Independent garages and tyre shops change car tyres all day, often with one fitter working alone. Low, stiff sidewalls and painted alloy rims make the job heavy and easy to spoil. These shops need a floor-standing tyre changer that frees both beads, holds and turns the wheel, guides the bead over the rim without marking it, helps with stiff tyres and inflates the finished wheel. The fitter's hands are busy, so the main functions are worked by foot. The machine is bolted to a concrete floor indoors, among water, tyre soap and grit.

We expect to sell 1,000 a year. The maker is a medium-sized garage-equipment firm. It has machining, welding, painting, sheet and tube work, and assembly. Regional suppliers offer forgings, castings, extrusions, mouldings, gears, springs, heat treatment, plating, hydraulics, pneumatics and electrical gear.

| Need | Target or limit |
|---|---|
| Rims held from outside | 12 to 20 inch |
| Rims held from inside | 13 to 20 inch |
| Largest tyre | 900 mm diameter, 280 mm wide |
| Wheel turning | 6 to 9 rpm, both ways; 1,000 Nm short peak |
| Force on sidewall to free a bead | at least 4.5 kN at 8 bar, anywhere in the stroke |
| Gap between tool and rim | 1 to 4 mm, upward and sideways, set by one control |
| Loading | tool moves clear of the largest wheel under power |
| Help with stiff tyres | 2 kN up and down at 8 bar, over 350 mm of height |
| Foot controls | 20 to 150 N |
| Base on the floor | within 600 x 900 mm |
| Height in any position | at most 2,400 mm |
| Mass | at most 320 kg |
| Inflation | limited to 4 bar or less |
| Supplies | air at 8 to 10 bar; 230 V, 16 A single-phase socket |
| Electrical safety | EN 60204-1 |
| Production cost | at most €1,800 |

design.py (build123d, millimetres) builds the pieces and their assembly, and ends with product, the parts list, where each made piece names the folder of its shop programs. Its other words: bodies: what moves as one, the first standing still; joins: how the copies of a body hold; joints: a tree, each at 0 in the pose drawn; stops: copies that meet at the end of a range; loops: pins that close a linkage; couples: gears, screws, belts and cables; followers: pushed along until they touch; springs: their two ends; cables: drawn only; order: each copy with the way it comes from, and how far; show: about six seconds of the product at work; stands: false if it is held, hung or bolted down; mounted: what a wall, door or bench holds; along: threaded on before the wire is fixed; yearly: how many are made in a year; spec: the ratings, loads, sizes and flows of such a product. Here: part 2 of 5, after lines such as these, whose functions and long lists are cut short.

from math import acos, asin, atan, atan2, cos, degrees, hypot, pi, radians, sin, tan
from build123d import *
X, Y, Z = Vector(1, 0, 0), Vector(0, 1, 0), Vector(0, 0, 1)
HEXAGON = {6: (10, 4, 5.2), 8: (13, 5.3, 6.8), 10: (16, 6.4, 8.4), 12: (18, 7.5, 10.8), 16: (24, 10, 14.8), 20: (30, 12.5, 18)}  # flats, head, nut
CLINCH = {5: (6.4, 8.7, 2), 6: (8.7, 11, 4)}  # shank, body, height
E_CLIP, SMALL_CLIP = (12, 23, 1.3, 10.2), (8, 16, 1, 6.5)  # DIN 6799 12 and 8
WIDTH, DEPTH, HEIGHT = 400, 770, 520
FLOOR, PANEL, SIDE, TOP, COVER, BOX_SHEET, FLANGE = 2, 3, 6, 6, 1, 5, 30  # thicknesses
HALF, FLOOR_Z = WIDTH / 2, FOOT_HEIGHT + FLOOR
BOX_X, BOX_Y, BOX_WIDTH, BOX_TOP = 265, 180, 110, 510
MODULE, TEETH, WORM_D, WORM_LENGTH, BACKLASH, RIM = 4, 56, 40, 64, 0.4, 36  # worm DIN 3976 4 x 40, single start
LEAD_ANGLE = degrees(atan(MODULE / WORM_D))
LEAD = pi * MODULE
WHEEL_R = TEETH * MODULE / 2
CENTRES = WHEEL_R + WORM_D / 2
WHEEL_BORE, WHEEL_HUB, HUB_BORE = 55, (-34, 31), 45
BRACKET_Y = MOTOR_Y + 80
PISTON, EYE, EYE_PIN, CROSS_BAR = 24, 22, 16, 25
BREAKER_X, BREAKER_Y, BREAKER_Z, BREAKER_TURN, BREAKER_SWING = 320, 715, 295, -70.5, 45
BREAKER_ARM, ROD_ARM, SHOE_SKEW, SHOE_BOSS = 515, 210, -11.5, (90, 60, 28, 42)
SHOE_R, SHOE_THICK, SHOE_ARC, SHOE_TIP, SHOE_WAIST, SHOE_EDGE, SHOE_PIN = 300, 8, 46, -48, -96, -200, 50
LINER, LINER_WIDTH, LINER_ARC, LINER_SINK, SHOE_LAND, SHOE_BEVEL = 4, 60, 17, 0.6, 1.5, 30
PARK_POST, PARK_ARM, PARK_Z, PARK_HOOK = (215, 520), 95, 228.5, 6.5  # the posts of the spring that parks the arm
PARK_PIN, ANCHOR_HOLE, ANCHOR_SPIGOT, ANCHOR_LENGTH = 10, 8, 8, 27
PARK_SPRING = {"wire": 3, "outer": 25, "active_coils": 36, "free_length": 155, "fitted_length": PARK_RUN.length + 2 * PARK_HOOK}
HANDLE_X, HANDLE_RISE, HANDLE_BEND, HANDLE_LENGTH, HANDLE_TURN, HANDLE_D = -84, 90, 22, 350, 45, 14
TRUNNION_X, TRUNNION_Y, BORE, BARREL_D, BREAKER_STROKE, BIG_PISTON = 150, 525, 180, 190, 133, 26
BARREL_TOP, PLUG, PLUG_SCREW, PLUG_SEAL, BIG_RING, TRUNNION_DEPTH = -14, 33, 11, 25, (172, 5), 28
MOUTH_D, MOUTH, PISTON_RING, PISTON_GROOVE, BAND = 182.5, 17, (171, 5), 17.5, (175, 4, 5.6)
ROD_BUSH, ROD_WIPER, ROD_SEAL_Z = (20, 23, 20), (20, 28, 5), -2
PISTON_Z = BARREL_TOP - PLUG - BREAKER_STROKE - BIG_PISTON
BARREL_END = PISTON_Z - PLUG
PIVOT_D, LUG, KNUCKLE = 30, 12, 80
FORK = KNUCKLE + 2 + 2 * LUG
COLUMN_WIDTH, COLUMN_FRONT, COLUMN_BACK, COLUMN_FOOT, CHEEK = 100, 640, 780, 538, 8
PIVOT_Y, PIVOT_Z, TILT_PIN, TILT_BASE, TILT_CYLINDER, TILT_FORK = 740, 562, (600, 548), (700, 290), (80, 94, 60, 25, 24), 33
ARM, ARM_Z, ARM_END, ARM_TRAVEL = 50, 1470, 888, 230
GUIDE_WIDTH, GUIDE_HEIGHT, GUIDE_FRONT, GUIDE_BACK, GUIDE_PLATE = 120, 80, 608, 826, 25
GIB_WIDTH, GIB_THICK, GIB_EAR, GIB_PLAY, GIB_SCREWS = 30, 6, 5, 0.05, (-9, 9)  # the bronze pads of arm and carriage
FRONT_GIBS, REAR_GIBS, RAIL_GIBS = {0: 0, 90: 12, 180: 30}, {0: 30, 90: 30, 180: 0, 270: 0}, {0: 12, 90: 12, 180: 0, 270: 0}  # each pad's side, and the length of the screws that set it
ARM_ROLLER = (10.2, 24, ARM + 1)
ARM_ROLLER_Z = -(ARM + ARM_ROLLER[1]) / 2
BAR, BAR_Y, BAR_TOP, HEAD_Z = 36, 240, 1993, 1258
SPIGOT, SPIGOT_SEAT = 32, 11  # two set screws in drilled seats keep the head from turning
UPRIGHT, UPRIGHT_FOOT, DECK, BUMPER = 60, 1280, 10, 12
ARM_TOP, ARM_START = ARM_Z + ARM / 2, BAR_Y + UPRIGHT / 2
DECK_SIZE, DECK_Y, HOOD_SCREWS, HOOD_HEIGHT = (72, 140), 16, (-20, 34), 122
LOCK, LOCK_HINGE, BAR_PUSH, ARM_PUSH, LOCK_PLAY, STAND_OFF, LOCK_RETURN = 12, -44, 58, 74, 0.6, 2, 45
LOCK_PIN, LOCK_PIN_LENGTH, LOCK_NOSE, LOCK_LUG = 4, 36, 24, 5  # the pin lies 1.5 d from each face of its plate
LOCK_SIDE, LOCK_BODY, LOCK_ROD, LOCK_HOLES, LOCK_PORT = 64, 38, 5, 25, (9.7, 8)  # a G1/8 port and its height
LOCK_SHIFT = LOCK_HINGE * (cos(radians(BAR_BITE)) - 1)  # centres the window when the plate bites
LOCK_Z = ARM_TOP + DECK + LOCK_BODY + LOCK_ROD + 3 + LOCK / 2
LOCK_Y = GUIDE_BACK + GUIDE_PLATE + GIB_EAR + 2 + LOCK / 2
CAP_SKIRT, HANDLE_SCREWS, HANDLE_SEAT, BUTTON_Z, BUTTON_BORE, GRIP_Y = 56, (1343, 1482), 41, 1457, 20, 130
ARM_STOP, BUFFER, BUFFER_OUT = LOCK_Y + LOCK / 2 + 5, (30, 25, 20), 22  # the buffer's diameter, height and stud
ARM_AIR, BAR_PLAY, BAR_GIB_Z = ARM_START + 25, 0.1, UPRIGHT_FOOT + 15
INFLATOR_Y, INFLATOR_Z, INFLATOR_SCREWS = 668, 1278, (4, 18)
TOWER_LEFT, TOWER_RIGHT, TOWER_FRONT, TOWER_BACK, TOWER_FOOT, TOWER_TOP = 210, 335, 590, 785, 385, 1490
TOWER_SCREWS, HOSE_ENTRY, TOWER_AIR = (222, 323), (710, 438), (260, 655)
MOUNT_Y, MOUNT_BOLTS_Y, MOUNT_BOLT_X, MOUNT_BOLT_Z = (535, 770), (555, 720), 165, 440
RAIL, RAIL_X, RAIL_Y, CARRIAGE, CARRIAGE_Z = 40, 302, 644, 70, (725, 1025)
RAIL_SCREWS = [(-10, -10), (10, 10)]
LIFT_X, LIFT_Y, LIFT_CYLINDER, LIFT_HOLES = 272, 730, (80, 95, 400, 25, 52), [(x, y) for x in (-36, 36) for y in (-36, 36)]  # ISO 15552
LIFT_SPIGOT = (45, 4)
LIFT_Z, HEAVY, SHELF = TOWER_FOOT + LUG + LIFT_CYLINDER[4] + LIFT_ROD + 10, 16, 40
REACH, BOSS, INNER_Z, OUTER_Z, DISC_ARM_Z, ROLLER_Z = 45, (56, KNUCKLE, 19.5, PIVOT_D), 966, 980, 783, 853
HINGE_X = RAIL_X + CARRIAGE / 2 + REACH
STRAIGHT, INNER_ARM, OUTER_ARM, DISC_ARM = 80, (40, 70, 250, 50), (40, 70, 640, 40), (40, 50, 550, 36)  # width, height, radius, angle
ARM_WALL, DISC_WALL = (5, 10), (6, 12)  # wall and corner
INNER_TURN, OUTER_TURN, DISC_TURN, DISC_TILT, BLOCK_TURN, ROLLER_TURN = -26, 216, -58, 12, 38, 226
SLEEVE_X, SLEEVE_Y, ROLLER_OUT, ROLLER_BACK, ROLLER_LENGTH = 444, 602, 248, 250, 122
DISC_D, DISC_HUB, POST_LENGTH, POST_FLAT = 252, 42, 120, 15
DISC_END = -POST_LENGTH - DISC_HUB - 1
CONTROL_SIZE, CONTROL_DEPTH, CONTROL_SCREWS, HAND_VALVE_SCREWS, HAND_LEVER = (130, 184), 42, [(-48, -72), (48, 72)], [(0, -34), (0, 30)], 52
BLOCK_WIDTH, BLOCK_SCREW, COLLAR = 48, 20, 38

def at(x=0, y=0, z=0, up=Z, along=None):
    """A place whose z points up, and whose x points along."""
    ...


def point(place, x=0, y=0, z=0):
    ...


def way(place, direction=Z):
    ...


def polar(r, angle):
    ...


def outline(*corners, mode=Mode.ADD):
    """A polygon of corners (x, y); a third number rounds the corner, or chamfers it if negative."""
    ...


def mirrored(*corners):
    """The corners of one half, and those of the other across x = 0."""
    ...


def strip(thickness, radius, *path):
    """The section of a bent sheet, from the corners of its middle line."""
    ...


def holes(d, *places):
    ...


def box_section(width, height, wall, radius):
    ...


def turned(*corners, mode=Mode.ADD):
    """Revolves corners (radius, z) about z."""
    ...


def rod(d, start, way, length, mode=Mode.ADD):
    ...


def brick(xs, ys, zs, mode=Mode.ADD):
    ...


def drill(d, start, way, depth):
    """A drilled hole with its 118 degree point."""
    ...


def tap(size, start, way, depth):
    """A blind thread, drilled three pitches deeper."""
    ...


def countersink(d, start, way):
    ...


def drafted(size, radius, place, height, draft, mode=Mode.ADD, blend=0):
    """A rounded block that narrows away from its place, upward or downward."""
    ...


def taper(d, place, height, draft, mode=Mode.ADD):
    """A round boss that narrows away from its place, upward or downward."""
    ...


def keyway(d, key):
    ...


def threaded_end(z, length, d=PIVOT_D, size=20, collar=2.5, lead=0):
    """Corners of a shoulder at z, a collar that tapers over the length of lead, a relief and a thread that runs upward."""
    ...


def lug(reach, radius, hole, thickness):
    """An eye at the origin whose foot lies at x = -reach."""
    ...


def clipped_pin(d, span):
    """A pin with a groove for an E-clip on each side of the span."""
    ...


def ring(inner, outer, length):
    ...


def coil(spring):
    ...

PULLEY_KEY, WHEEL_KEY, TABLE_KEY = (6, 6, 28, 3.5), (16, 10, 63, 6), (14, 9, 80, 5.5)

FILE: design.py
# Bead breaker

def make_breaker_lug():
    wall = HALF - BREAKER_X
    with BuildPart() as part:
        with BuildSketch():
            outline((wall, -240), (wall + 40, -240, 10), (wall + 55, -70, 60), (32, -28, 28), (32, 32, 28), (wall, 45))
            holes(PIVOT_D + 0.2, (0, 0))
            holes(ANCHOR_HOLE, (PARK_POST[0] - BREAKER_X, PARK_POST[1] - BREAKER_Y))
        extrude(amount=LUG)
    return part.part

def make_trunnion_lug():  # a rib that carries the cylinder's pull to the pad and the pivot
    wall = HALF - SIDE
    with BuildPart() as part:
        with BuildSketch():
            outline((wall, BOX_Y - 55), (wall - 12, BOX_Y - 55), (wall - 40, BRACKET_Y + 20), (TRUNNION_X - 20, TRUNNION_Y - 35, 20), (TRUNNION_X - 20, TRUNNION_Y + 35, 20), (wall - 16, DEPTH - FLANGE), (wall, DEPTH - FLANGE))
            holes(16.3, (TRUNNION_X, TRUNNION_Y))
        extrude(amount=10)
    return part.part


def pivot_bolt(grip):
    with BuildPart() as part:
        with BuildSketch():
            RegularPolygon(18, 6, major_radius=False)
        extrude(amount=-12)
        turned((0, 0), (PIVOT_D / 2 - 0.1, 0), *threaded_end(grip + 0.5, 25, PIVOT_D - 0.2))
    return part.part


def make_pivot_bolt():
    return pivot_bolt(FORK)


COLUMN_FORK = COLUMN_WIDTH + 2 * (CHEEK + 1 + LUG)


def make_column_pin():
    return pivot_bolt(COLUMN_FORK)


BREAKER_END = BREAKER_ARM - SHOE_BOSS[2] / cos(radians(SHOE_SKEW))
BREAKER_TUBE, BREAKER_WINDOW, ROD_PIN = (60, KNUCKLE, 8, 12), (108, 32), 42
SHOE_STOP = polar(33, -80)  # a pin that the blade meets


def make_breaker_arm():
    with BuildPart() as part:
        with BuildSketch(Plane.YZ.offset(-40)):
            box_section(*BREAKER_TUBE)
        extrude(amount=BREAKER_ARM + 40)
        split(bisect_by=Plane((BREAKER_END, 0, 0), z_dir=polar(1, SHOE_SKEW)), keep=Keep.BOTTOM)
        rod(PIVOT_D, (0, 0, -50), Z, 100, Mode.SUBTRACT)
        rod(8, (PARK_ARM, 0, 0), -Z, 50, Mode.SUBTRACT)
        rod(ROD_PIN + 0.2, (ROD_ARM, 0, -50), Z, 100, Mode.SUBTRACT)
        with BuildSketch(Plane.XZ), Locations((ROD_ARM, 0)):
            SlotOverall(*BREAKER_WINDOW)
        extrude(amount=40, both=True, mode=Mode.SUBTRACT)
    return part.part


def boss(d, length, flat, bore):
    """A pivot boss with a flat on its +x side for the weld."""
    with BuildPart() as part:
        turned((bore / 2, -length / 2, -0.5), (d / 2, -length / 2, -1), (d / 2, length / 2, -1), (bore / 2, length / 2, -0.5))
        brick((flat, d), (-d, d), (-length, length), Mode.SUBTRACT)
    return part.part


def make_shoe_boss():
    with BuildPart() as part:
        add(boss(*SHOE_BOSS))
        rod(11.97, (*SHOE_STOP, -SHOE_BOSS[1] / 2), Z, 28, Mode.SUBTRACT)
        drill(11.8, (*SHOE_STOP, -SHOE_BOSS[1] / 2), Z, 28.5)
    return part.part


def make_shoe_pin():  # shorter than its boss, so that the nut sets how stiffly the shoe swivels
    face, journal = SHOE_BOSS[1] / 2, SHOE_BOSS[3] - 0.2
    with BuildPart() as part:
        turned((0, -140), (SHOE_PIN / 2, -140, -3), (SHOE_PIN / 2, -face), (journal / 2, -face), *threaded_end(face - 1.5, 31, journal))
        drill(HANDLE_D + 0.2, (0, SHOE_PIN / 2, HANDLE_X), -Y, SHOE_PIN / 2)
    return part.part


LINER_SCREWS = [Rot(0, 0, a) * at(SHOE_R - SHOE_THICK - LINER, 0, SHOE_EDGE + LINER_WIDTH - 15, -X) for a in (-LINER_ARC, LINER_ARC)]


def shoe_sheet(r, thickness, *back):
    """A rolled sheet with the shoe's round front corners; back: the other corners of one half, as shares of its width and heights."""
    waist = r * sin(radians(SHOE_ARC / 2))
    with BuildLine(Plane.XY.offset(SHOE_EDGE - 1)) as edge:
        CenterArc((0, 0), r, -SHOE_ARC, 2 * SHOE_ARC)
    with BuildPart() as blank:
        with BuildSketch(Plane.YZ):
            outline(*mirrored((waist, SHOE_EDGE, 12), *[(share * waist, z) for share, z in back]))
        extrude(amount=2 * r)
    with BuildPart() as part:
        thicken((Face.extrude(edge.edge(), Z * -SHOE_EDGE) & blank.part).face(), thickness, normal_override=-X)
    return part.part


def shoe_blank():
    return shoe_sheet(SHOE_R, SHOE_THICK, (1, SHOE_WAIST), (0.3, SHOE_TIP))


def make_shoe():  # its edge is thinned to slip between flange and bead
    land, reach = SHOE_R - SHOE_THICK + SHOE_LAND, SHOE_THICK / tan(radians(SHOE_BEVEL))
    with BuildPart() as part:
        add(shoe_blank())
        turned((land, SHOE_EDGE), (land + SHOE_THICK, SHOE_EDGE), (land + SHOE_THICK, SHOE_EDGE + reach), mode=Mode.SUBTRACT)
        for p in LINER_SCREWS:
            rod(4, p.position, -Vector(way(p)), 20, Mode.SUBTRACT)
    return part.part


def liner_blank():
    return shoe_sheet(SHOE_R - SHOE_THICK, LINER, (1, SHOE_EDGE + LINER_WIDTH))


def make_shoe_liner():  # keeps the shoe off the rim; its screws lie below its face
    with BuildPart() as part:
        add(liner_blank())
        for p in LINER_SCREWS:
            rod(4.5, point(p, z=1), -Vector(way(p)), 20, Mode.SUBTRACT)
            countersink(10 + 2 * LINER_SINK, point(p, z=0.5), -Vector(way(p)))
    return part.part


def bent_path(first, radius, angle, last):
    """Straight along x, a bend to the right, and straight again."""
    with BuildLine() as path:
        start = Line((0, 0), (first, 0))
        bend = JernArc(start @ 1, X, radius, -angle)
        PolarLine(bend @ 1, last, -angle)
    return path.wire()


def bent_end(first, radius, angle, last):
    return Pos(first, -radius) * Rot(0, 0, -angle) * Pos(last, radius)


HANDLE_PATH = (HANDLE_RISE, 50, HANDLE_BEND, HANDLE_LENGTH)


def make_breaker_handle():
    with BuildPart() as part:
        with BuildSketch(Plane.YZ):
            Circle(HANDLE_D / 2)
        sweep(path=bent_path(*HANDLE_PATH))
    return part.part


def make_park_spring():  # a hook at each end lies round its post
    with BuildPart() as part:
        add(coil(PARK_SPRING))
        for z in (PARK_HOOK, PARK_SPRING["fitted_length"] - PARK_HOOK):
            rod(PARK_PIN, (0, -20, z), Y, 40, Mode.SUBTRACT)
    return part.part


def make_spring_anchor():  # its spigot is plug welded in the lower lug; a DIN 6799 8 clip keeps the hook on
    r, spigot, root, groove = PARK_PIN / 2, ANCHOR_HOLE / 2 - 0.05, SMALL_CLIP[0] / 2, ANCHOR_LENGTH + SMALL_CLIP[2] + 0.05
    with BuildPart() as part:
        turned((0, -ANCHOR_SPIGOT), (spigot, -ANCHOR_SPIGOT, -0.5), (spigot, 0), (r, 0), (r, ANCHOR_LENGTH), (root, ANCHOR_LENGTH), (root, groove), (r, groove), (r, groove + 3, -0.5), (0, groove + 3))
    return part.part


ROD_FLAT = 18


def make_rod_pin():  # the rod slides through it, and pulls it by its nut
    with BuildPart() as part:
        turned((0, -KNUCKLE / 2 - 2), (ROD_PIN / 2, -KNUCKLE / 2 - 2, -1), (ROD_PIN / 2, KNUCKLE / 2), (25, KNUCKLE / 2), (25, KNUCKLE / 2 + 5, -1), (0, KNUCKLE / 2 + 5))
        for xs in ((ROD_FLAT, 30), (-30, -ROD_FLAT)):
            brick(xs, (-30, 30), (-17, 17), Mode.SUBTRACT)
        rod(20.5, (-30, 0, 0), X, 60, Mode.SUBTRACT)
    return part.part


ROD_END = Vector(BREAKER_X, BREAKER_Y) + Vector(polar(ROD_ARM, BREAKER_TURN)) - Vector(TRUNNION_X, TRUNNION_Y)
BARREL_SCREWS = [[Rot(0, 0, 22.5 + 45 * k) * at(BARREL_D / 2, 0, z, X) for k in range(8)] for z in (BARREL_TOP - PLUG_SCREW, BARREL_END + PLUG_SCREW)]
BARREL_PORT, PORT_FACE, COVER_FACE, PLUG_STEP = 25 - BARREL_D / 2, 1 - BARREL_D / 2, BARREL_END - 6, MOUTH_D / 2 - 0.1
ROD_ENDS = (25, 2.5), (BIG_PISTON + 22, 21)  # lengths of thread and collar, at the arm and at the piston
ROD_LEAD = 4  # a lead-in of 19 degrees for the piston's O-ring, ISO 3601-2


def make_breaker_barrel():  # its mouths are bored wider than the seals, which so pass the screw holes untouched
    mouths = [[(MOUTH_D / 2, z), (MOUTH_D / 2, z + s * MOUTH), (BORE / 2, z + s * (MOUTH + 3.5))] for z, s in ((BARREL_TOP, -1), (BARREL_END, 1))]
    with BuildPart() as part:
        turned((BARREL_D / 2, BARREL_END), (BARREL_D / 2, BARREL_TOP), *mouths[0], *mouths[1][::-1])
        for p in sum(BARREL_SCREWS, []):
            rod(8.5, p.position, -Vector(way(p)), 10, Mode.SUBTRACT)
    return part.part


def big_groove(r, z, root=BIG_RING[0], width=6.6):
    """Corners, from below, of the groove for a ring of 5 mm cord."""
    return (r, z - width / 2), (root / 2, z - width / 2), (root / 2, z + width / 2), (r, z + width / 2)


def make_breaker_head():
    r, end, step, face, bush, wiper = BORE / 2 - 0.1, BARREL_TOP - PLUG, BARREL_TOP - MOUTH + 0.5, -BARREL_TOP, ROD_BUSH[1] / 2, ROD_WIPER[1] / 2
    with BuildPart() as part:
        turned((bush, end, -0.5), (r, end, -1), *big_groove(r, BARREL_TOP - PLUG_SEAL), (r, step), (PLUG_STEP, step), (PLUG_STEP, BARREL_TOP), (BARREL_D / 2, BARREL_TOP), (BARREL_D / 2, face, -1),
               (wiper, face, -0.5), (wiper, face - ROD_WIPER[2]), (10.2, face - ROD_WIPER[2]), (10.2, ROD_SEAL_Z + 1.7), (12.1, ROD_SEAL_Z + 1.7), (12.1, ROD_SEAL_Z - 1.7), (10.2, ROD_SEAL_Z - 1.7),
               (10.2, end + ROD_BUSH[2]), (bush, end + ROD_BUSH[2]))
        for side in (-1, 1):
            rod(16, (0, side * BARREL_D / 2, 0), -Y * side, TRUNNION_DEPTH, Mode.SUBTRACT)
            tap(12, (0, side * (BARREL_D / 2 - TRUNNION_DEPTH), 0), -Y * side, 21)
        for p in BARREL_SCREWS[0]:
            tap(8, p.position, -Vector(way(p)), 19)
        rod(18, (PORT_FACE, 0, 0), -X, 2, Mode.SUBTRACT)
        rod(10, (-BARREL_D / 2, 0, 0), X, 12, Mode.SUBTRACT)
        drill(8.5, (-BARREL_D / 2, 0, 0), X, 30)
        drill(7, (BARREL_PORT, 0, end), Z, -end)
    return part.part


def make_breaker_cover():  # air through its middle runs the rod out again
    r, step = BORE / 2 - 0.1, BARREL_END + MOUTH - 0.5
    with BuildPart() as part:
        turned((5, COVER_FACE), (BARREL_D / 2, COVER_FACE), (BARREL_D / 2, BARREL_END), (PLUG_STEP, BARREL_END), (PLUG_STEP, step), (r, step), *big_groove(r, BARREL_END + PLUG_SEAL), (r, PISTON_Z, -1),
               (22, PISTON_Z), (22, PISTON_Z - 27), (5, PISTON_Z - 27))
        for p in BARREL_SCREWS[1]:
            tap(8, p.position, -Vector(way(p)), 19)
    return part.part


def make_breaker_piston():  # it rides on a guide band
    r, z, (root, low, width) = BORE / 2 - 0.3, BIG_PISTON / 2, BAND
    with BuildPart() as part:
        turned((8.05, 0), (r, 0, -1), (r, low), (root / 2, low), (root / 2, low + width), (r, low + width), *big_groove(r, PISTON_GROOVE, PISTON_RING[0], 5.6), (r, BIG_PISTON, -1),
               (8.05, BIG_PISTON), (8.05, z + 1.35), (9.6, z + 1.35), (9.6, z - 1.35), (8.05, z - 1.35))
    return part.part

def make_breaker_rod():
    (outer, _), (inner, collar) = ROD_ENDS
    with BuildPart() as part:
        turned(*threaded_end(ROD_END.length + ROD_FLAT, outer, 20, 16), *[(r, PISTON_Z + BIG_PISTON - z, *c) for r, z, *c in threaded_end(0, inner, 20, 16, collar, ROD_LEAD)[::-1]])
    return part.part


# Column

GUIDE_FOOT = ARM_Z - GUIDE_HEIGHT / 2
COLUMN_Y, COLUMN_TUBE = (COLUMN_FRONT + COLUMN_BACK) / 2, (COLUMN_WIDTH, COLUMN_BACK - COLUMN_FRONT, 4, 6)
TOE, KNEE = (557, 540), (625, 640)

def make_column():
    with BuildPart() as part:
        with BuildSketch():
            box_section(*COLUMN_TUBE)
        extrude(amount=GUIDE_FOOT - COLUMN_FOOT)
        rod(PIVOT_D, (-COLUMN_WIDTH, PIVOT_Y - COLUMN_Y, PIVOT_Z - COLUMN_FOOT), X, 2 * COLUMN_WIDTH, Mode.SUBTRACT)
        for y in INFLATOR_SCREWS:
            rod(4, (0, INFLATOR_Y + y - COLUMN_Y, INFLATOR_Z - COLUMN_FOOT), -X, COLUMN_WIDTH, Mode.SUBTRACT)
    return part.part


def make_cheek():  # its toe is the column's forward stop
    with BuildPart() as part:
        with BuildSketch():
            outline((TOE[0], HEIGHT), (605, HEIGHT), (COLUMN_FRONT, COLUMN_FOOT - 3), (COLUMN_BACK - 8, COLUMN_FOOT - 3), (COLUMN_BACK - 8, KNEE[1], 5), KNEE, TOE)
            holes(PIVOT_D + 0.3, (PIVOT_Y, PIVOT_Z))
            holes(EYE_PIN + 0.4, TILT_PIN)
        extrude(amount=CHEEK)
    return part.part


def make_toe_plate():
    with BuildPart() as part:
        Box(COLUMN_WIDTH, 60, CHEEK, align=(Align.CENTER, Align.MAX, Align.MAX))
    return part.part


def make_column_lug():
    return lug(PIVOT_Z - HEIGHT, 28, PIVOT_D + 0.2, LUG)


def make_tilt_lug():  # a rib from floor to top plate
    (y, z), wall = TILT_BASE, DEPTH - PANEL
    with BuildPart() as part:
        with BuildSketch():
            outline((wall, FLOOR_Z), (wall - 16, FLOOR_Z), (wall - 24, z - 90, 40), (y - 18, z - 14, 10), (y - 18, z + 13, 10), (wall - 22, z + 30, 10), (wall - 22, HEIGHT - TOP), (wall, HEIGHT - TOP))
            holes(EYE_PIN + 0.4, TILT_BASE)
        extrude(amount=SIDE)
    return part.part


def make_tilt_pin():
    return clipped_pin(EYE_PIN, COLUMN_WIDTH + 2 * CHEEK)


def make_tilt_base_pin():
    return clipped_pin(EYE_PIN, TILT_FORK)


GUIDE_TUBE = (GUIDE_WIDTH, GUIDE_HEIGHT, 4, 6)


def make_guide_tube():
    with BuildPart() as part:
        with BuildSketch():
            box_section(*GUIDE_TUBE)
        extrude(amount=GUIDE_BACK - GUIDE_FRONT)
    return part.part


def make_guide_pad():  # it lies in a notch of its guide, held by its ears; greased
    waist, end, ear = GUIDE_PLATE / 2 + 0.2, GUIDE_PLATE / 2 + 0.2 + GIB_EAR, RAIL / 2 - 0.5
    with BuildPart() as part:
        with BuildSketch():
            outline(*mirrored((ear, -end, 1), (ear, -waist), (GIB_WIDTH / 2, -waist), (GIB_WIDTH / 2, waist), (ear, waist), (ear, end, 1)))
        extrude(amount=GIB_THICK)
    return part.part


def gib_places(guide, bar, gibs):
    """Each pad's place, and the length of its screws."""
    return [(guide * Rot(0, 0, a) * at(bar / 2 + GIB_PLAY, 0, GUIDE_PLATE / 2, X), screw) for a, screw in gibs.items()]


def guide_window(bar, gibs):
    """A window clear of the bar, with a notch for each pad; a pad that is set by screws has 1 mm of room behind it."""
    brick((-bar / 2 - 1, bar / 2 + 1), (-bar / 2 - 1, bar / 2 + 1), (0, GUIDE_PLATE), Mode.SUBTRACT)
    for place, screw in gib_places(Pos(), bar, gibs):
        add(place * Box(GIB_WIDTH + 0.4, GUIDE_PLATE, GIB_THICK + bool(screw), align=(Align.CENTER, Align.CENTER, Align.MIN), mode=Mode.PRIVATE), mode=Mode.SUBTRACT)
        for x in GIB_SCREWS if screw else ():
            rod(12, point(place, x), Vector(way(place)), 40, Mode.SUBTRACT)


def make_front_guide():
    with BuildPart() as part:
        with BuildSketch():
            outline(*mirrored((GUIDE_WIDTH / 2, -60, 3), (GUIDE_WIDTH / 2, GUIDE_HEIGHT / 2 + 4, 6)))
        extrude(amount=GUIDE_PLATE)
        guide_window(ARM, FRONT_GIBS)
        brick((-ARM / 2 - 1, ARM / 2 + 1), (-ARM / 2 - ARM_ROLLER[1] - 1, 0), (0, GUIDE_PLATE), Mode.SUBTRACT)
        rod(10.1, (-GUIDE_WIDTH / 2, ARM_ROLLER_Z, GUIDE_PLATE / 2), X, GUIDE_WIDTH, Mode.SUBTRACT)
    return part.part


def make_arm_roller():  # carries the arm's overhanging weight
    bore, d, length = ARM_ROLLER
    with BuildPart() as part:
        turned((bore / 2, -length / 2), (d / 2, -length / 2, -1), (d / 2, length / 2, -1), (bore / 2, length / 2))
    return part.part


def make_rear_guide():
    with BuildPart() as part:
        with BuildSketch():
            outline(*mirrored((34, -ARM_PUSH - 34, 5), (GUIDE_WIDTH / 2, -GUIDE_HEIGHT / 2), (GUIDE_WIDTH / 2, GUIDE_HEIGHT / 2), (26, 12 - LOCK_HINGE, 5)))
            holes(22, (0, -ARM_PUSH))
            holes(8, (0, -LOCK_RETURN))
            holes(9, *[(s * LOCK_HOLES, s * LOCK_HOLES - ARM_PUSH) for s in (-1, 1)])
        extrude(amount=GUIDE_PLATE)
        guide_window(ARM, REAR_GIBS)
    return part.part


def lock_plate(half, push):
    """Tilted by its cylinder, the plate bites on the bar in its window; a screw at push takes up the play.
    Then it carries the bar along until its pin meets the end of the lugs' slots, which stands the head off the rim."""
    with BuildSketch() as plate:
        outline(*mirrored((LOCK_NOSE / 2, LOCK_HINGE - 7), (LOCK_NOSE / 2, -34), (half, -33, 4), (half, 38, 6), (13, push - 6, 6), (11, push + 10, 4)))
        holes(8, (0, push))
    extrude(plate.sketch, LOCK / 2, both=True)
    rod(LOCK_PIN, (-LOCK_NOSE / 2, LOCK_HINGE, 0), X, LOCK_NOSE, Mode.SUBTRACT)


def make_arm_lock_plate():
    with BuildPart() as part:
        lock_plate(36, ARM_PUSH)
        with BuildSketch(), Locations((0, LOCK_SHIFT)):
            RectangleRounded(ARM + 2, ARM + LOCK_PLAY, 5)
        extrude(amount=LOCK, both=True, mode=Mode.SUBTRACT)
        rod(9.5, (0, LOCK_RETURN, -LOCK), Z, 2 * LOCK, Mode.SUBTRACT)
    return part.part


def make_bar_lock_plate():
    with BuildPart() as part:
        lock_plate(32, BAR_PUSH)
        with BuildSketch(), Locations((0, LOCK_SHIFT)):
            RegularPolygon((BAR + LOCK_PLAY) / 2, 6, major_radius=False)
        extrude(amount=LOCK, both=True, mode=Mode.SUBTRACT)
    return part.part


def lock_lug(reach):
    with BuildPart() as part:
        with BuildSketch():
            outline((-reach, -9), (STAND_OFF + 9, -9, 6), (STAND_OFF + 9, 9, 6), (-reach, 9))
            with Locations((STAND_OFF / 2, 0)):
                SlotCenterToCenter(STAND_OFF - 0.2, LOCK_PIN + 0.2, mode=Mode.SUBTRACT)
        extrude(amount=LOCK_LUG)
    return part.part


def make_arm_lock_lug():
    return lock_lug(LOCK_Y - GUIDE_BACK - GUIDE_PLATE)


def make_bar_lock_lug():
    return lock_lug(LOCK_Z - ARM_TOP - DECK)


# Tool arm

ARM_TUBE, UPRIGHT_TUBE = (ARM, ARM, 6, 8), (UPRIGHT, UPRIGHT, 6, 8)  # the arm is a drawn precision tube


def make_tool_arm():
    with BuildPart() as part:
        with BuildSketch():
            box_section(*ARM_TUBE)
        extrude(amount=ARM_END - ARM_START)
        rod(6, (0, 0, ARM_STOP - ARM_START), -X, ARM, Mode.SUBTRACT)
        rod(14, (0, 0, ARM_AIR - ARM_START), -X, ARM, Mode.SUBTRACT)  # for the air tubes
    return part.part


def make_buffer_lug():  # its buffer catches the unlocked arm, which runs back when the column tilts
    half, end = ARM / 2 - ARM_TUBE[3], BUFFER_OUT + BUFFER[0] / 2
    with BuildPart() as part:
        with BuildSketch():
            outline(*mirrored((half, 0), (half, end, 8)))
            holes(8, (0, BUFFER_OUT))
        extrude(amount=LUG)
    return part.part


def make_upright():
    with BuildPart() as part:
        with BuildSketch():
            box_section(*UPRIGHT_TUBE)
        extrude(amount=ARM_TOP - UPRIGHT_FOOT)
        for z in HANDLE_SCREWS:
            rod(6, (0, 0, z - UPRIGHT_FOOT), -Y, UPRIGHT, Mode.SUBTRACT)
        rod(10, (0, 0, BAR_GIB_Z - UPRIGHT_FOOT), Y, UPRIGHT, Mode.SUBTRACT)  # for the brass screw that takes up the bar's play
    return part.part


def make_gusset():
    with BuildPart() as part:
        with BuildSketch():
            outline((0, 0), (0, -65), (8, -65), (40, -8), (40, 0))
        extrude(amount=20)
    return part.part


def bar_window(play=BAR_PLAY):
    RegularPolygon((BAR + play) / 2, 6, major_radius=False, mode=Mode.SUBTRACT)


def make_lower_guide():
    with BuildPart() as part:
        with BuildSketch():
            RectangleRounded(UPRIGHT, UPRIGHT, UPRIGHT_TUBE[3])
            bar_window()
        extrude(amount=DECK)
    return part.part


def make_upper_guide():
    with BuildPart() as part:
        with BuildSketch():
            with Locations((0, DECK_Y + 2)):
                RectangleRounded(DECK_SIZE[0], DECK_SIZE[1] + 8, 8)
            bar_window()
            holes(6, *[(-s * LOCK_HOLES, BAR_PUSH + s * LOCK_HOLES) for s in (-1, 1)])
        extrude(amount=DECK)
        for y in HOOD_SCREWS:
            tap(5, (-DECK_SIZE[0] / 2, y, DECK / 2), X, 9)
    return part.part


def hood_moulding():
    wall, top = 3, HOOD_HEIGHT - 15
    with BuildPart() as part:
        for inset, mode in ((0, Mode.ADD), (wall, Mode.SUBTRACT)):
            with BuildPart(mode=mode):
                drafted((DECK_SIZE[0] + 6.6 - 2 * inset, DECK_SIZE[1] + 14.6 - 2 * inset), 11 - inset, (0, DECK_Y + 2, 0), top, 1)
                with BuildSketch(Plane.YZ):
                    outline((-70, 0), (100, 0), (100, 77 - inset), (84, 87 - inset, 20), (62, 91 - inset, 20), (38, top - inset, 20), (-48, top - inset, 14 - inset), (-70, 85 - inset))
                extrude(amount=50, both=True, mode=Mode.INTERSECT)
        taper(68, (0, 0, top - 1), HOOD_HEIGHT - top + 1, 1.5)
        taper(61, (0, 0, top - wall), HOOD_HEIGHT - top + wall, 1, Mode.SUBTRACT)
    return part.part


def make_hood():
    with BuildPart() as part:
        add(hood_moulding())
        for y in HOOD_SCREWS:
            rod(5.5, (0, y, DECK / 2), -X, 50, Mode.SUBTRACT)
        rod(18, (0, BAR_PUSH, DECK + LOCK_PORT[1]), -X, 50, Mode.SUBTRACT)  # for the lock cylinder's fitting
    return part.part


def handle_casting():
    """Drawn on its side: x runs back from the grip, y is the height."""
    back, low, high = BAR_Y - UPRIGHT / 2 - GRIP_Y, HANDLE_SCREWS[0] - BUTTON_Z, HANDLE_SCREWS[1] - BUTTON_Z
    with BuildPart() as part:
        with BuildSketch():
            outline((back, low - 13), (0, low - 13, 8), (0, 56, 6), (44, 56, 6), (44, high + 12, 3), (back, high + 12), (back, high - 12), (26, high - 12, 4), (26, low + 13, 12), (back, low + 13))
        extrude(amount=14, both=True, taper=2)
        fillet(part.edges().filter_by(lambda e: abs(e.center().Z) > 13.9 and e.center().X < back - 2), 4)
    return part.part


def make_handle():
    with BuildPart() as part:
        add(handle_casting())
        rod(BUTTON_BORE, (0, 0, 0), X, 30, Mode.SUBTRACT)
        for z in HANDLE_SCREWS:
            rod(7, (0, z - BUTTON_Z, 0), X, 90, Mode.SUBTRACT)
            rod(12, (0, z - BUTTON_Z, 0), X, HANDLE_SEAT, Mode.SUBTRACT)
    return part.part


def make_tool_bar():
    with BuildPart() as part:
        with BuildSketch():
            RegularPolygon(BAR / 2, 6, major_radius=False)
        extrude(amount=BAR_TOP - HEAD_Z)
        turned((0, 0), (0, -26), (SPIGOT / 2 - 0.05, -26, -1), (SPIGOT / 2 - 0.05, 0))
        for side in (-1, 1):
            drill(10.2, (side * SPIGOT / 2, 0, -14), -X * side, SPIGOT / 2 - SPIGOT_SEAT)
        tap(10, (0, 0, -26), Z, 22)
        tap(10, (0, 0, BAR_TOP - HEAD_Z), -Z, 20)
    return part.part


def make_spring_plate():
    return ring(10.5, 56, 3)


def make_cap():
    with BuildPart() as part:
        turned((5.5, 3), (28.5, 3), (29.5, -CAP_SKIRT), (31.5, -CAP_SKIRT), (31.7, -36), (32.6, -34), (33, 3), (37, 3), (37, 6), (35.5, 17, 1), (32.5, 17, 1), (31.5, 6.5, 1), (5.6, 6.5))
    return part.part


def make_bumper():
    with BuildPart() as part:
        with BuildSketch():
            Circle(30)
            bar_window(0.4)
        extrude(amount=BUMPER)
    return part.part


HEAD_SOLE, HEAD_LIP, HEAD_SEAT, RIM_R = -68, -80, -50, 275  # sole and lip are curved for a 20 inch rim
LIP_R = RIM_R + LINER
RIM_CENTRE = Pos(0, -LIP_R - 1)
INSERT_SCREWS = [(x, -15) for x in (-22, 22)]


def head_casting():  # sole and lip lie over and beside the rim's flange; the bead runs over the tail and under the nose
    with BuildPart() as part:
        with BuildSketch(Plane.XZ):
            outline((-54, HEAD_SOLE, 3), (-44, HEAD_SOLE, 4), (-37, HEAD_LIP, 5), (34, HEAD_LIP, 6), (46, -71, 10), (68, -80, 20), (112, -82, 4), (106, -69, 6), (70, -64, 40), (20, -30), (-20, -30), (-26, -52, 20), (-52, -60, 3))
        extrude(amount=40, both=True)
        with BuildSketch(Plane.XY.offset(-100)):
            with BuildLine():
                ThreePointArc((-60, 13), (0, 21), (120, 2))
                Polyline((120, 2), (120, -22), (66, -6), (40, -28))
                ThreePointArc((40, -28), (0, -25), (-60, -32))
                Line((-60, -32), (-60, 13))
            make_face()
        extrude(amount=100, mode=Mode.INTERSECT)
        back = part.faces().filter_by(GeomType.CYLINDER).sort_by(SortBy.AREA)[-1]
        fillet(back.edges().filter_by(lambda e: e.center().Z < -31), 2.5)
        rod(2 * LIP_R, point(RIM_CENTRE, z=HEAD_SOLE), -Z, 40, Mode.SUBTRACT)
        turned((0, 0), (24, 0, -1), (24, -34, 4), (17, -46), (0, -46))
        with Locations((84, 0, -84)):
            Sphere(13)
    return part.part


def make_mounting_head():
    with BuildPart() as part:
        add(head_casting())
        rod(SPIGOT, (0, 0, 0), -Z, 28, Mode.SUBTRACT)
        rod(10.5, (0, 0, 0), -Z, 80, Mode.SUBTRACT)
        rod(17, (0, 0, HEAD_SEAT), -Z, 40, Mode.SUBTRACT)
        for x, y in INSERT_SCREWS:
            tap(4, (x, y, HEAD_SOLE), Z, 9)
        rod(10, (-30, 0, -14), X, 60, Mode.SUBTRACT)
    return part.part


def make_head_insert():  # lines sole and lip, so that only plastic meets the rim
    depth = HEAD_LIP - HEAD_SOLE
    with BuildPart() as part:
        with BuildPart(mode=Mode.PRIVATE) as hoop:
            turned((RIM_R - 19, 0), (RIM_R - 18.8, -LINER, 1), (RIM_R, -LINER, 1), (RIM_R + 0.3, depth, 1), (LIP_R - 0.2, depth, 1), (LIP_R, 0))
        add(RIM_CENTRE * hoop.part)
        drafted((68, 100), 3, (0, 0, 0), depth - 1, 2, Mode.INTERSECT)
        for x, y in INSERT_SCREWS:
            rod(4.5, (x, y, 0), -Z, LINER, Mode.SUBTRACT)
            countersink(9 + 2 * LINER_SINK, (x, y, -LINER), Z)
    return part.part


# Helper

TOWER_SHEET, TOWER_HEIGHT = 3, TOWER_TOP - TOWER_FOOT


def make_tower():
    t = TOWER_SHEET
    left, right, front = TOWER_LEFT + t / 2, TOWER_RIGHT - t / 2, TOWER_FRONT + t / 2
    with BuildPart() as part:
        with BuildSketch():
            strip(t, t, (right, TOWER_FRONT + 16), (right, front), (left, front), (left, TOWER_BACK - t / 2), (left + 40, TOWER_BACK - t / 2))
        extrude(amount=TOWER_HEIGHT - 2 * LUG)
        rod(16, (TOWER_LEFT, MOUNT_BOLTS_Y[1], MOUNT_BOLT_Z - TOWER_FOOT - LUG), X, t, Mode.SUBTRACT)  # room for a bolt's tip
    return part.part


def tower_end():
    outline((TOWER_LEFT, TOWER_FRONT, 6), (TOWER_RIGHT, TOWER_FRONT, 6), (TOWER_RIGHT, TOWER_BACK, 3), (TOWER_LEFT, TOWER_BACK, 6))


def make_tower_foot():
    with BuildPart() as part:
        with BuildSketch():
            tower_end()
            holes(14, TOWER_AIR)
            holes(LIFT_SPIGOT[0] + 1, (LIFT_X, LIFT_Y))
            holes(11, *[(LIFT_X + x, LIFT_Y + y) for x, y in LIFT_HOLES], *[(RAIL_X + x, RAIL_Y + y) for x, y in RAIL_SCREWS])
        extrude(amount=LUG)
        for x in TOWER_SCREWS:
            tap(5, (x, TOWER_BACK, LUG / 2), -Y, 11)
    return part.part


def make_tower_top():
    with BuildPart() as part:
        with BuildSketch():
            tower_end()
            holes(11, *[(RAIL_X + x, RAIL_Y + y) for x, y in RAIL_SCREWS])
        extrude(amount=LUG)
        for x in TOWER_SCREWS:
            tap(5, (x, TOWER_BACK, LUG / 2), -Y, 11)
        for x, y in RAIL_SCREWS:
            countersink(22.4, (RAIL_X + x, RAIL_Y + y, LUG), -Z)
    return part.part


def make_tower_cover():
    t = COVER
    with BuildPart() as part:
        with BuildSketch():
            strip(t, t, (TOWER_LEFT, TOWER_BACK + t / 2), (TOWER_RIGHT + t / 2, TOWER_BACK + t / 2), (TOWER_RIGHT + t / 2, RAIL_Y + CARRIAGE / 2 + 3))
        extrude(amount=TOWER_HEIGHT)
        rod(26, (TOWER_RIGHT, HOSE_ENTRY[0], HOSE_ENTRY[1] - TOWER_FOOT), X, t, Mode.SUBTRACT)
        for x in TOWER_SCREWS:
            for z in (LUG / 2, TOWER_HEIGHT - LUG / 2):
                rod(6, (x, TOWER_BACK, z), Y, t, Mode.SUBTRACT)
    return part.part


MOUNT_PLATE = TOWER_LEFT - HALF


def make_tower_mount():
    with BuildPart() as part:
        with BuildSketch():
            outline((MOUNT_Y[0], TOWER_FOOT - 5, 5), (MOUNT_Y[1], TOWER_FOOT - 5, 5), (MOUNT_Y[1], HEIGHT), (MOUNT_Y[0], HEIGHT))
            holes(10, *[(y, MOUNT_BOLT_Z) for y in MOUNT_BOLTS_Y])
        extrude(amount=MOUNT_PLATE)
    return part.part


def make_mount_flange():  # welded on from outside only, so that the inner corner fits over the cabinet's edge
    with BuildPart() as part:
        with BuildSketch():
            outline((MOUNT_BOLT_X - 30, MOUNT_Y[0], 5), (TOWER_LEFT, MOUNT_Y[0]), (TOWER_LEFT, MOUNT_Y[1]), (MOUNT_BOLT_X - 30, MOUNT_Y[1], 5))
            holes(13.5, *[(MOUNT_BOLT_X, y) for y in MOUNT_BOLTS_Y])
        extrude(amount=MOUNT_PLATE)
    return part.part


RAIL_LENGTH, CARRIAGE_TUBE = TOWER_HEIGHT - 2 * LUG, (CARRIAGE, CARRIAGE, 6, 9)


def make_rail():
    with BuildPart() as part:
        with BuildSketch():
            RectangleRounded(RAIL, RAIL, 2)
        extrude(amount=RAIL_LENGTH)
        for x, y in RAIL_SCREWS:
            tap(10, (x, y, 0), Z, 17)
            tap(10, (x, y, RAIL_LENGTH), -Z, 17)
    return part.part


def make_carriage():
    with BuildPart() as part:
        with BuildSketch():
            box_section(*CARRIAGE_TUBE)
        extrude(amount=CARRIAGE_Z[1] - CARRIAGE_Z[0])
    return part.part


def make_carriage_guide():
    with BuildPart() as part:
        with BuildSketch():
            RectangleRounded(CARRIAGE + 2, CARRIAGE + 2, 8)
        extrude(amount=GUIDE_PLATE)
        guide_window(RAIL, RAIL_GIBS)
    return part.part


def make_lift_plate():
    x, y = RAIL_X - LIFT_X, RAIL_Y + CARRIAGE / 2 - LIFT_Y
    with BuildPart() as part:
        with BuildSketch():
            outline((x - 22, y), (x + 18, y), (x + 18, y + 30, 10), (15, 26, 15), (-26, 26, 20), (-26, -20, 15))
            holes(21, (0, 0))
        extrude(amount=HEAVY)
    return part.part


def make_fork_lug():
    return lug(REACH, BOSS[0] / 2, PIVOT_D + 0.2, LUG)

def make_roller_shelf():  # the disc arm's upper lug, with the roller's sleeve on its side
    sleeve = Pos(SLEEVE_X - HINGE_X, SLEEVE_Y - RAIL_Y) * Rot(0, 0, ROLLER_TURN)
    seat = [(*point(sleeve, side * KNUCKLE / 2, y)[:2], 4) for side, y in ((1, -58), (1, -BOSS[2]), (-1, -BOSS[2]), (-1, -55))]
    with BuildPart() as part:
        with BuildSketch():
            outline((-REACH, 22), (-REACH, -22), *seat, (-10, 36, 20))
            holes(PIVOT_D + 0.2, (0, 0))
        extrude(amount=SHELF)
        rod(46, (0, 0, LUG), Z, SHELF, Mode.SUBTRACT)  # for the nut
    return part.part


def make_arm_boss():
    return boss(*BOSS)

def bowed_arm(width, height, radius, angle, wall=ARM_WALL):
    with BuildPart() as part:
        with BuildSketch(Plane.YZ):
            box_section(width, height, *wall)
        sweep(path=bent_path(STRAIGHT, radius, angle, STRAIGHT))
    return part.part


def make_inner_arm():
    return bowed_arm(*INNER_ARM)


def make_outer_arm():
    return bowed_arm(*OUTER_ARM)


def make_disc_arm():
    return bowed_arm(*DISC_ARM, DISC_WALL)


def make_elbow_plate():
    with BuildPart() as part:
        Box(FORK, BOSS[0], HEAVY, align=(Align.CENTER, Align.CENTER, Align.MIN))
    return part.part


def make_press_shaft():
    with BuildPart() as part:
        turned((0, -COLLAR - 47), (12.4, -COLLAR - 47, -1), (12.4, -COLLAR), (20, -COLLAR, -1), (20, 0, -1), (PIVOT_D / 2 - 0.1, 0), *threaded_end(KNUCKLE + 0.5, 22, PIVOT_D - 0.2))
        rod(8, (0, -15, -COLLAR - BLOCK_SCREW), Y, 30, Mode.SUBTRACT)
    return part.part


def block_moulding():
    """Drawn on its side, open toward -z."""
    wall, half = 3.5, BLOCK_WIDTH / 2
    with BuildSketch(Plane.XY.offset(-half)) as side:
        outline((-22, 0, 6), (23, 0, 6), (34, -52, 40), (52, -83, 15), (88, -84, 6), (88, -104, 6), (25, -108, 20), (-20, -84, 15), (-20, -46, 3), (-62, -46, 8))
    with BuildPart() as part:
        extrude(side.sketch, BLOCK_WIDTH, taper=1)
        with BuildPart(mode=Mode.SUBTRACT):
            extrude(Face(side.sketch.wire().offset_2d(-wall)), BLOCK_WIDTH - wall, dir=Z, taper=1)
            with BuildSketch(Plane.YZ):
                outline((-42.4, -half), (-44.4, -half), (-44.8, half), (-41.5, half))
            extrude(amount=60, both=True, mode=Mode.SUBTRACT)  # a rib
            taper(15, (0, -BLOCK_SCREW, half - wall), 12.5 + wall - half, 2, Mode.SUBTRACT)
        taper(8.9, (0, -BLOCK_SCREW, 12.5), half - 12.5, 1, Mode.SUBTRACT)
    return part.part


def make_press_block():
    with BuildPart() as part:
        add(block_moulding())
        rod(25, (0, 0, 0), -Y, 48, Mode.SUBTRACT)
    return part.part


def make_roller_bar():
    r, end = PIVOT_D / 2 - 0.1, ROLLER_OUT + ROLLER_LENGTH - 10.5
    with BuildPart() as part:
        turned((0, -ROLLER_BACK), (r, -ROLLER_BACK, -1), (r, ROLLER_OUT), (9.9, ROLLER_OUT), (9.9, end, -0.5), (0, end))
        tap(10, (0, 0, -ROLLER_BACK), Z, 20)
        tap(10, (0, 0, end), -Z, 20)
    return part.part


def make_roller():
    n = ROLLER_LENGTH
    with BuildPart() as part:
        turned((10, 0), (32, 0, 4), (32, 14, 12), (21, n / 2, 150), (32, n - 14, 12), (32, n, 4), (17, n), (17, n - 11), (10, n - 11))
    return part.part


def make_disc_post():
    with BuildPart() as part:
        turned((0, 30), (25, 30, -1), (25, -POST_LENGTH, -1), (PIVOT_D / 2 - 0.1, -POST_LENGTH), (PIVOT_D / 2 - 0.1, DISC_END, -0.5), (0, DISC_END))
        brick((POST_FLAT, 30), (-30, 30), (-32, 32), Mode.SUBTRACT)
        tap(12, (0, 0, DISC_END), Z, 21)
    return part.part


def make_disc():
    r, bore = DISC_D / 2, PIVOT_D / 2 + 0.1
    with BuildPart() as part:
        turned((bore, 0), (r, 0, -1), (r, 11, 6), (32, 22, 16), (24, DISC_HUB, 1), (bore, DISC_HUB))
    return part.part


STANDOFF = (40, 40, 3, 6), 22


def make_standoff():
    with BuildPart() as part:
        with BuildSketch():
            box_section(*STANDOFF[0])
        extrude(amount=STANDOFF[1])
    return part.part


def make_control_plate():
    with BuildPart() as part:
        with BuildSketch():
            RectangleRounded(*CONTROL_SIZE, 5)
            holes(4.5, *CONTROL_SCREWS)
            holes(4, *HAND_VALVE_SCREWS)
        extrude(amount=4)
    return part.part


def control_moulding():
    wall = 2.5
    with BuildPart() as part:
        drafted(CONTROL_SIZE, 5, (0, 0, 0), CONTROL_DEPTH, 1, blend=1 + wall)
        drafted([s - 2 * wall for s in CONTROL_SIZE], 5 - wall, (0, 0, 0), CONTROL_DEPTH - wall, 1, Mode.SUBTRACT, 1)
        for x, y in CONTROL_SCREWS:
            taper(8.5, (x, y, CONTROL_DEPTH - wall), wall - CONTROL_DEPTH, 0.5)
            taper(3.5, (x, y, 0), CONTROL_DEPTH - 4, 0.5, Mode.SUBTRACT)
        rod(36, (0, HAND_LEVER, CONTROL_DEPTH - wall), Z, wall, Mode.SUBTRACT)
    return part.part


def make_control_box():
    with BuildPart() as part:
        add(control_moulding())
        rod(22, (40, 0, CONTROL_DEPTH / 2), -Y, CONTROL_SIZE[1], Mode.SUBTRACT)  # for the hose
    return part.part


# Standard parts

def hexagon(flats, height):
    with BuildSketch() as section:
        RegularPolygon(flats / 2, 6, major_radius=False)
    extrude(section.sketch, height)
    turned((0, 0), (flats / 2, 0), (flats * 0.6, flats * 0.06), (flats * 0.6, height - flats * 0.06), (flats / 2, height), (0, height), mode=Mode.INTERSECT)


def shank(size, length):
    turned((0, 0), (0, -length), (size / 2, -length, -0.6), (size / 2, 0))


def socket(size, top, depth):
    with BuildSketch(Plane.XY.offset(top)) as section:
        RegularPolygon(size / 2, 6, major_radius=False)
    extrude(section.sketch, -depth, mode=Mode.SUBTRACT)


def bolt(size, length):
    with BuildPart() as part:
        hexagon(*HEXAGON[size][:2])
        shank(size, length)
    return part.part


def cap_screw(size, length):
    with BuildPart() as part:
        turned((0, 0), ((1.5 * size + 1) / 2, 0), ((1.5 * size + 1) / 2, size, -0.1 * size), (0, size))
        socket(0.8 * size, size, 0.55 * size)
        shank(size, length)
    return part.part


def button_screw(size, length):
    r, height = {5: 4.75, 6: 5.25, 8: 7}[size], 0.55 * size
    with BuildPart() as part:
        turned((0, 0), (r, 0), (r, 0.15 * height), (0.8 * r, 0.7 * height), (0.42 * r, height), (0, height))
        socket(0.6 * size, height, 0.35 * size)
        shank(size, length)
    return part.part


def sunk_screw(size, length):
    with BuildPart() as part:
        turned((0, 0), (0, -1.12 * size), (1.12 * size, 0))
        shank(size, length)
        socket(0.6 * size, 0, 0.44 * size)
    return part.part


def set_screw(size, length):
    with BuildPart() as part:
        shank(size, length)
        socket(size / 2, 0, 0.39 * length)
    return part.part


def stud(size, length):
    with BuildPart() as part:
        turned((0, 0), (size / 2, 0), (size / 2, length, -0.6), (0, length))
    return part.part


def shoulder_screw(d, shoulder, size, length):
    with BuildPart() as part:
        turned((0, 0), (0.75 * d, 0), (0.75 * d, 0.7 * d, -0.5), (0, 0.7 * d))
        socket(d / 2, 0.7 * d, 0.4 * d)
        rod(d - 0.04, (0, 0, 0), -Z, shoulder)
        shank(size, shoulder + length)
    return part.part


def tapping_screw():
    with BuildPart() as part:
        turned((0, 3.5), (0, -13), (0.4, -13), (2.1, -9.6), (2.1, 0), (4, 0), (4, 3.5, -1.4))
    return part.part


def nut(size, kind="plain"):
    flats, _, height = HEXAGON[size]
    with BuildPart() as part:
        hexagon(flats, {"dome": 0.8 * size, "thin": size / 2}.get(kind, height))
        if kind == "lock":
            turned((0, height), (0.47 * flats, height), (0.4 * flats, height + 0.3 * size), (0, height + 0.3 * size))
        if kind == "dome":
            turned((0, 0.8 * size), (0.475 * flats, 0.8 * size), (0.475 * flats, 2 * size, 0.46 * flats), (0, 2 * size))
        rod(size, (0, 0, 0), Z, 1.2 * size if kind == "dome" else 2 * size, Mode.SUBTRACT)
    return part.part


def clinch_nut(size):
    shank_d, body, height = CLINCH[size]
    with BuildPart() as part:
        turned((size / 2, -0.9), (shank_d / 2, -0.9), (shank_d / 2, 0), (body / 2, 0), (body / 2, height), (size / 2, height))
    return part.part


def clip(groove, outside, thickness, gap):
    with BuildPart() as part:
        with BuildSketch():
            Circle(outside / 2)
            holes(groove, (0, 0))
            Rectangle(outside, gap, align=(Align.MIN, Align.CENTER), mode=Mode.SUBTRACT)
        extrude(amount=thickness)
    return part.part


def key(width, height, length, depth):
    with BuildPart() as part:
        with BuildSketch(Plane.YZ.offset(-depth)):
            SlotOverall(length, width, rotation=90)
        extrude(amount=height)
    return part.part


def bearing(bore, outside, width):
    split_d = bore + 0.32 * (outside - bore)
    return ring(bore, split_d, width), ring(split_d + 0.1, outside, width)


def taper_bearing(bore, outside, width):
    """Cone and cup; the cup takes the thrust on its upper face."""
    with BuildPart() as cone:
        turned((bore / 2, 0), (22.9, 0), (22.9, 3.25), (20.1, 15), (bore / 2, 15))
    with BuildPart() as cup:
        turned((22.95, 3.25), (outside / 2, 3.25), (outside / 2, width), (19.85, width))
    return cone.part, cup.part


def worm_wheel():  # its teeth wrap round the worm; their hollow flanks are drawn as plain helices
    pressure, throat, top = radians(20), WORM_D / 2 - MODULE, WHEEL_R + 1.5 * MODULE
    base, twist = WHEEL_R * cos(pressure), degrees(RIM * tan(radians(LEAD_ANGLE)) / WHEEL_R)
    radii = [WHEEL_R + MODULE * f for f in (-1.25, 0, 1.6)]
    spread = [degrees((LEAD / 2 + BACKLASH) / 2 / WHEEL_R - tan(pressure) + pressure + tan(acos(base / r)) - acos(base / r)) for r in radii]
    left, right = ([polar(r, side * a - twist / 2) for r, a in zip(radii, spread)] for side in (-1, 1))
    with BuildSketch(Plane.XY.offset(-RIM / 2)) as gap:
        with BuildLine():
            ThreePointArc(*left)
            ThreePointArc(*right)
            Line(left[0], right[0])
            Line(left[2], right[2])
        make_face()
    groove = Solid.extrude_linear_with_rotation(gap.sketch.face(), (0, 0, 0), Z * RIM, twist)
    (low, high), bore = WHEEL_HUB, WHEEL_BORE / 2
    with BuildPart() as part:
        turned((bore, low, -1), (41, low), (43, -7, 4), (97, -7, 4), (99, -RIM / 2), (top, -RIM / 2), (top, RIM / 2), (99, RIM / 2), (97, 7, 4), (43, 7, 4), (41, high), (bore, high, -1))
        Torus(CENTRES, throat, mode=Mode.SUBTRACT)
        with PolarLocations(0, TEETH):
            add(groove, mode=Mode.SUBTRACT)
        keyway(WHEEL_BORE, WHEEL_KEY)
    return part.part


def o_ring(bore, cord):
    with BuildPart() as part:
        Torus((bore + cord) / 2, cord / 2)
    return part.part


def fitting(size):
    with BuildPart() as part:
        hexagon(size + 3, 6)
        rod(size + 2.5, (0, 0, 6), Z, 8)
        shank(size, 5)
        rod(size - 3, (0, 0, -5), Z, 20, Mode.SUBTRACT)
    return part.part


def elbow(size):
    with BuildPart() as part:
        hexagon(size + 3, 5)
        shank(size, 5)
        rod(size + 2, (0, 0, 5), Z, 10)
        rod(size + 2.5, (0, 0, 10), X, 16)
        rod(size - 3, (0, 0, -5), Z, 16, Mode.SUBTRACT)
        rod(size - 3, (0, 0, 10), X, 16, Mode.SUBTRACT)
    return part.part


def gland(size, thread):
    with BuildPart() as part:
        hexagon(size + 5, 5)
        turned((0, 5), (size / 2 + 2, 5), (size / 2 + 2, 24, 4), (0, 24))
        shank(size, thread)
        rod(size - 6, (0, 0, -thread), Z, 50, Mode.SUBTRACT)
    return part.part


def grommet(hole, sheet):
    r = hole / 2
    with BuildPart() as part:
        turned((r - 2, 2), (r + 2, 2, 1), (r + 2, 0), (r, 0), (r, -sheet), (r + 1, -sheet), (r, -sheet - 2), (r - 2, -sheet - 2))
    return part.part


def panel_nut(size):
    with BuildPart() as part:
        hexagon(size + 6, 5)
        rod(size, (0, 0, 0), Z, 5, Mode.SUBTRACT)
    return part.part


def ring_terminal():
    with BuildPart() as part:
        with BuildSketch():
            Circle(5.5)
            Rectangle(18, 4, align=(Align.MIN, Align.CENTER))
            holes(6.4, (0, 0))
        extrude(amount=0.8)
    return part.part


# Bought units

def eye(z):
    rod(32, (-10, 0, z), X, 20)
    rod(EYE_PIN + 0.1, (-10, 0, z), X, 20, Mode.SUBTRACT)


def air_cylinder(bore, side, stroke, rod_d, cap, foot=None):
    """A tie-rod cylinder, standing on its rear face, with a rear eye or tapped holes."""
    length = 2 * cap + PISTON + stroke
    with BuildPart() as part:
        with BuildSketch(Plane.XY, Plane.XY.offset(length - cap)):
            RectangleRounded(side, side, 10)
        extrude(amount=cap)
        rod(bore + 6, (0, 0, 0), Z, length)
        rod(rod_d + 18, (0, 0, length), Z, 8)
        for a in range(45, 360, 90):
            rod(8, (*polar(side * 0.56, a), 0), Z, length + 8)
            rod(14, (*polar(side * 0.56, a), length), Z, 6)
        rod(bore, (0, 0, cap), Z, stroke + PISTON, Mode.SUBTRACT)
        rod(rod_d + 0.1, (0, 0, length + 8), -Z, cap + 8, Mode.SUBTRACT)
        if foot:
            rod(LIFT_SPIGOT[0], (0, 0, 0), -Z, LIFT_SPIGOT[1])
            for x, y in foot:
                rod(10, (x, y, 0), Z, 18, Mode.SUBTRACT)
        else:
            brick((-10, 10), (-12, 12), (-EYE, 0))
            eye(-EYE)
    return part.part


def air_piston(bore, rod_d, length, stud=0):
    """Piston and rod, up to the middle of its eye or the shoulder of its stud."""
    with BuildPart() as part:
        rod(bore - 0.2, (0, 0, 0), Z, PISTON)
        rod(rod_d, (0, 0, 0), Z, length if stud else length - EYE)
        if stud:
            rod(stud, (0, 0, length), Z, 40)
        else:
            rod(16, (0, 0, length), -Z, EYE)
            eye(length)
    return part.part


def lock_cylinder():
    with BuildPart() as part:
        with BuildSketch():
            RectangleRounded(LOCK_SIDE, LOCK_SIDE, 5)
            holes(6.6, *[(-s * LOCK_HOLES, s * LOCK_HOLES) for s in (-1, 1)])
            holes(8, *[(s * LOCK_HOLES, s * LOCK_HOLES) for s in (-1, 1)])
        extrude(amount=LOCK_BODY)
        rod(50, (0, 0, 6), Z, 22, Mode.SUBTRACT)
        rod(20.1, (0, 0, 6), Z, LOCK_BODY, Mode.SUBTRACT)
        rod(LOCK_PORT[0], (-LOCK_SIDE / 2, 0, LOCK_PORT[1]), X, 6, Mode.SUBTRACT)
        rod(3, (0, 0, LOCK_PORT[1]), -X, LOCK_SIDE, Mode.SUBTRACT)
    return part.part


def lock_piston():
    with BuildPart() as part:
        turned((0, 6), (24.9, 6), (24.9, 18), (10, 18), (10, LOCK_BODY + LOCK_ROD, -1), (0, LOCK_BODY + LOCK_ROD))
    return part.part
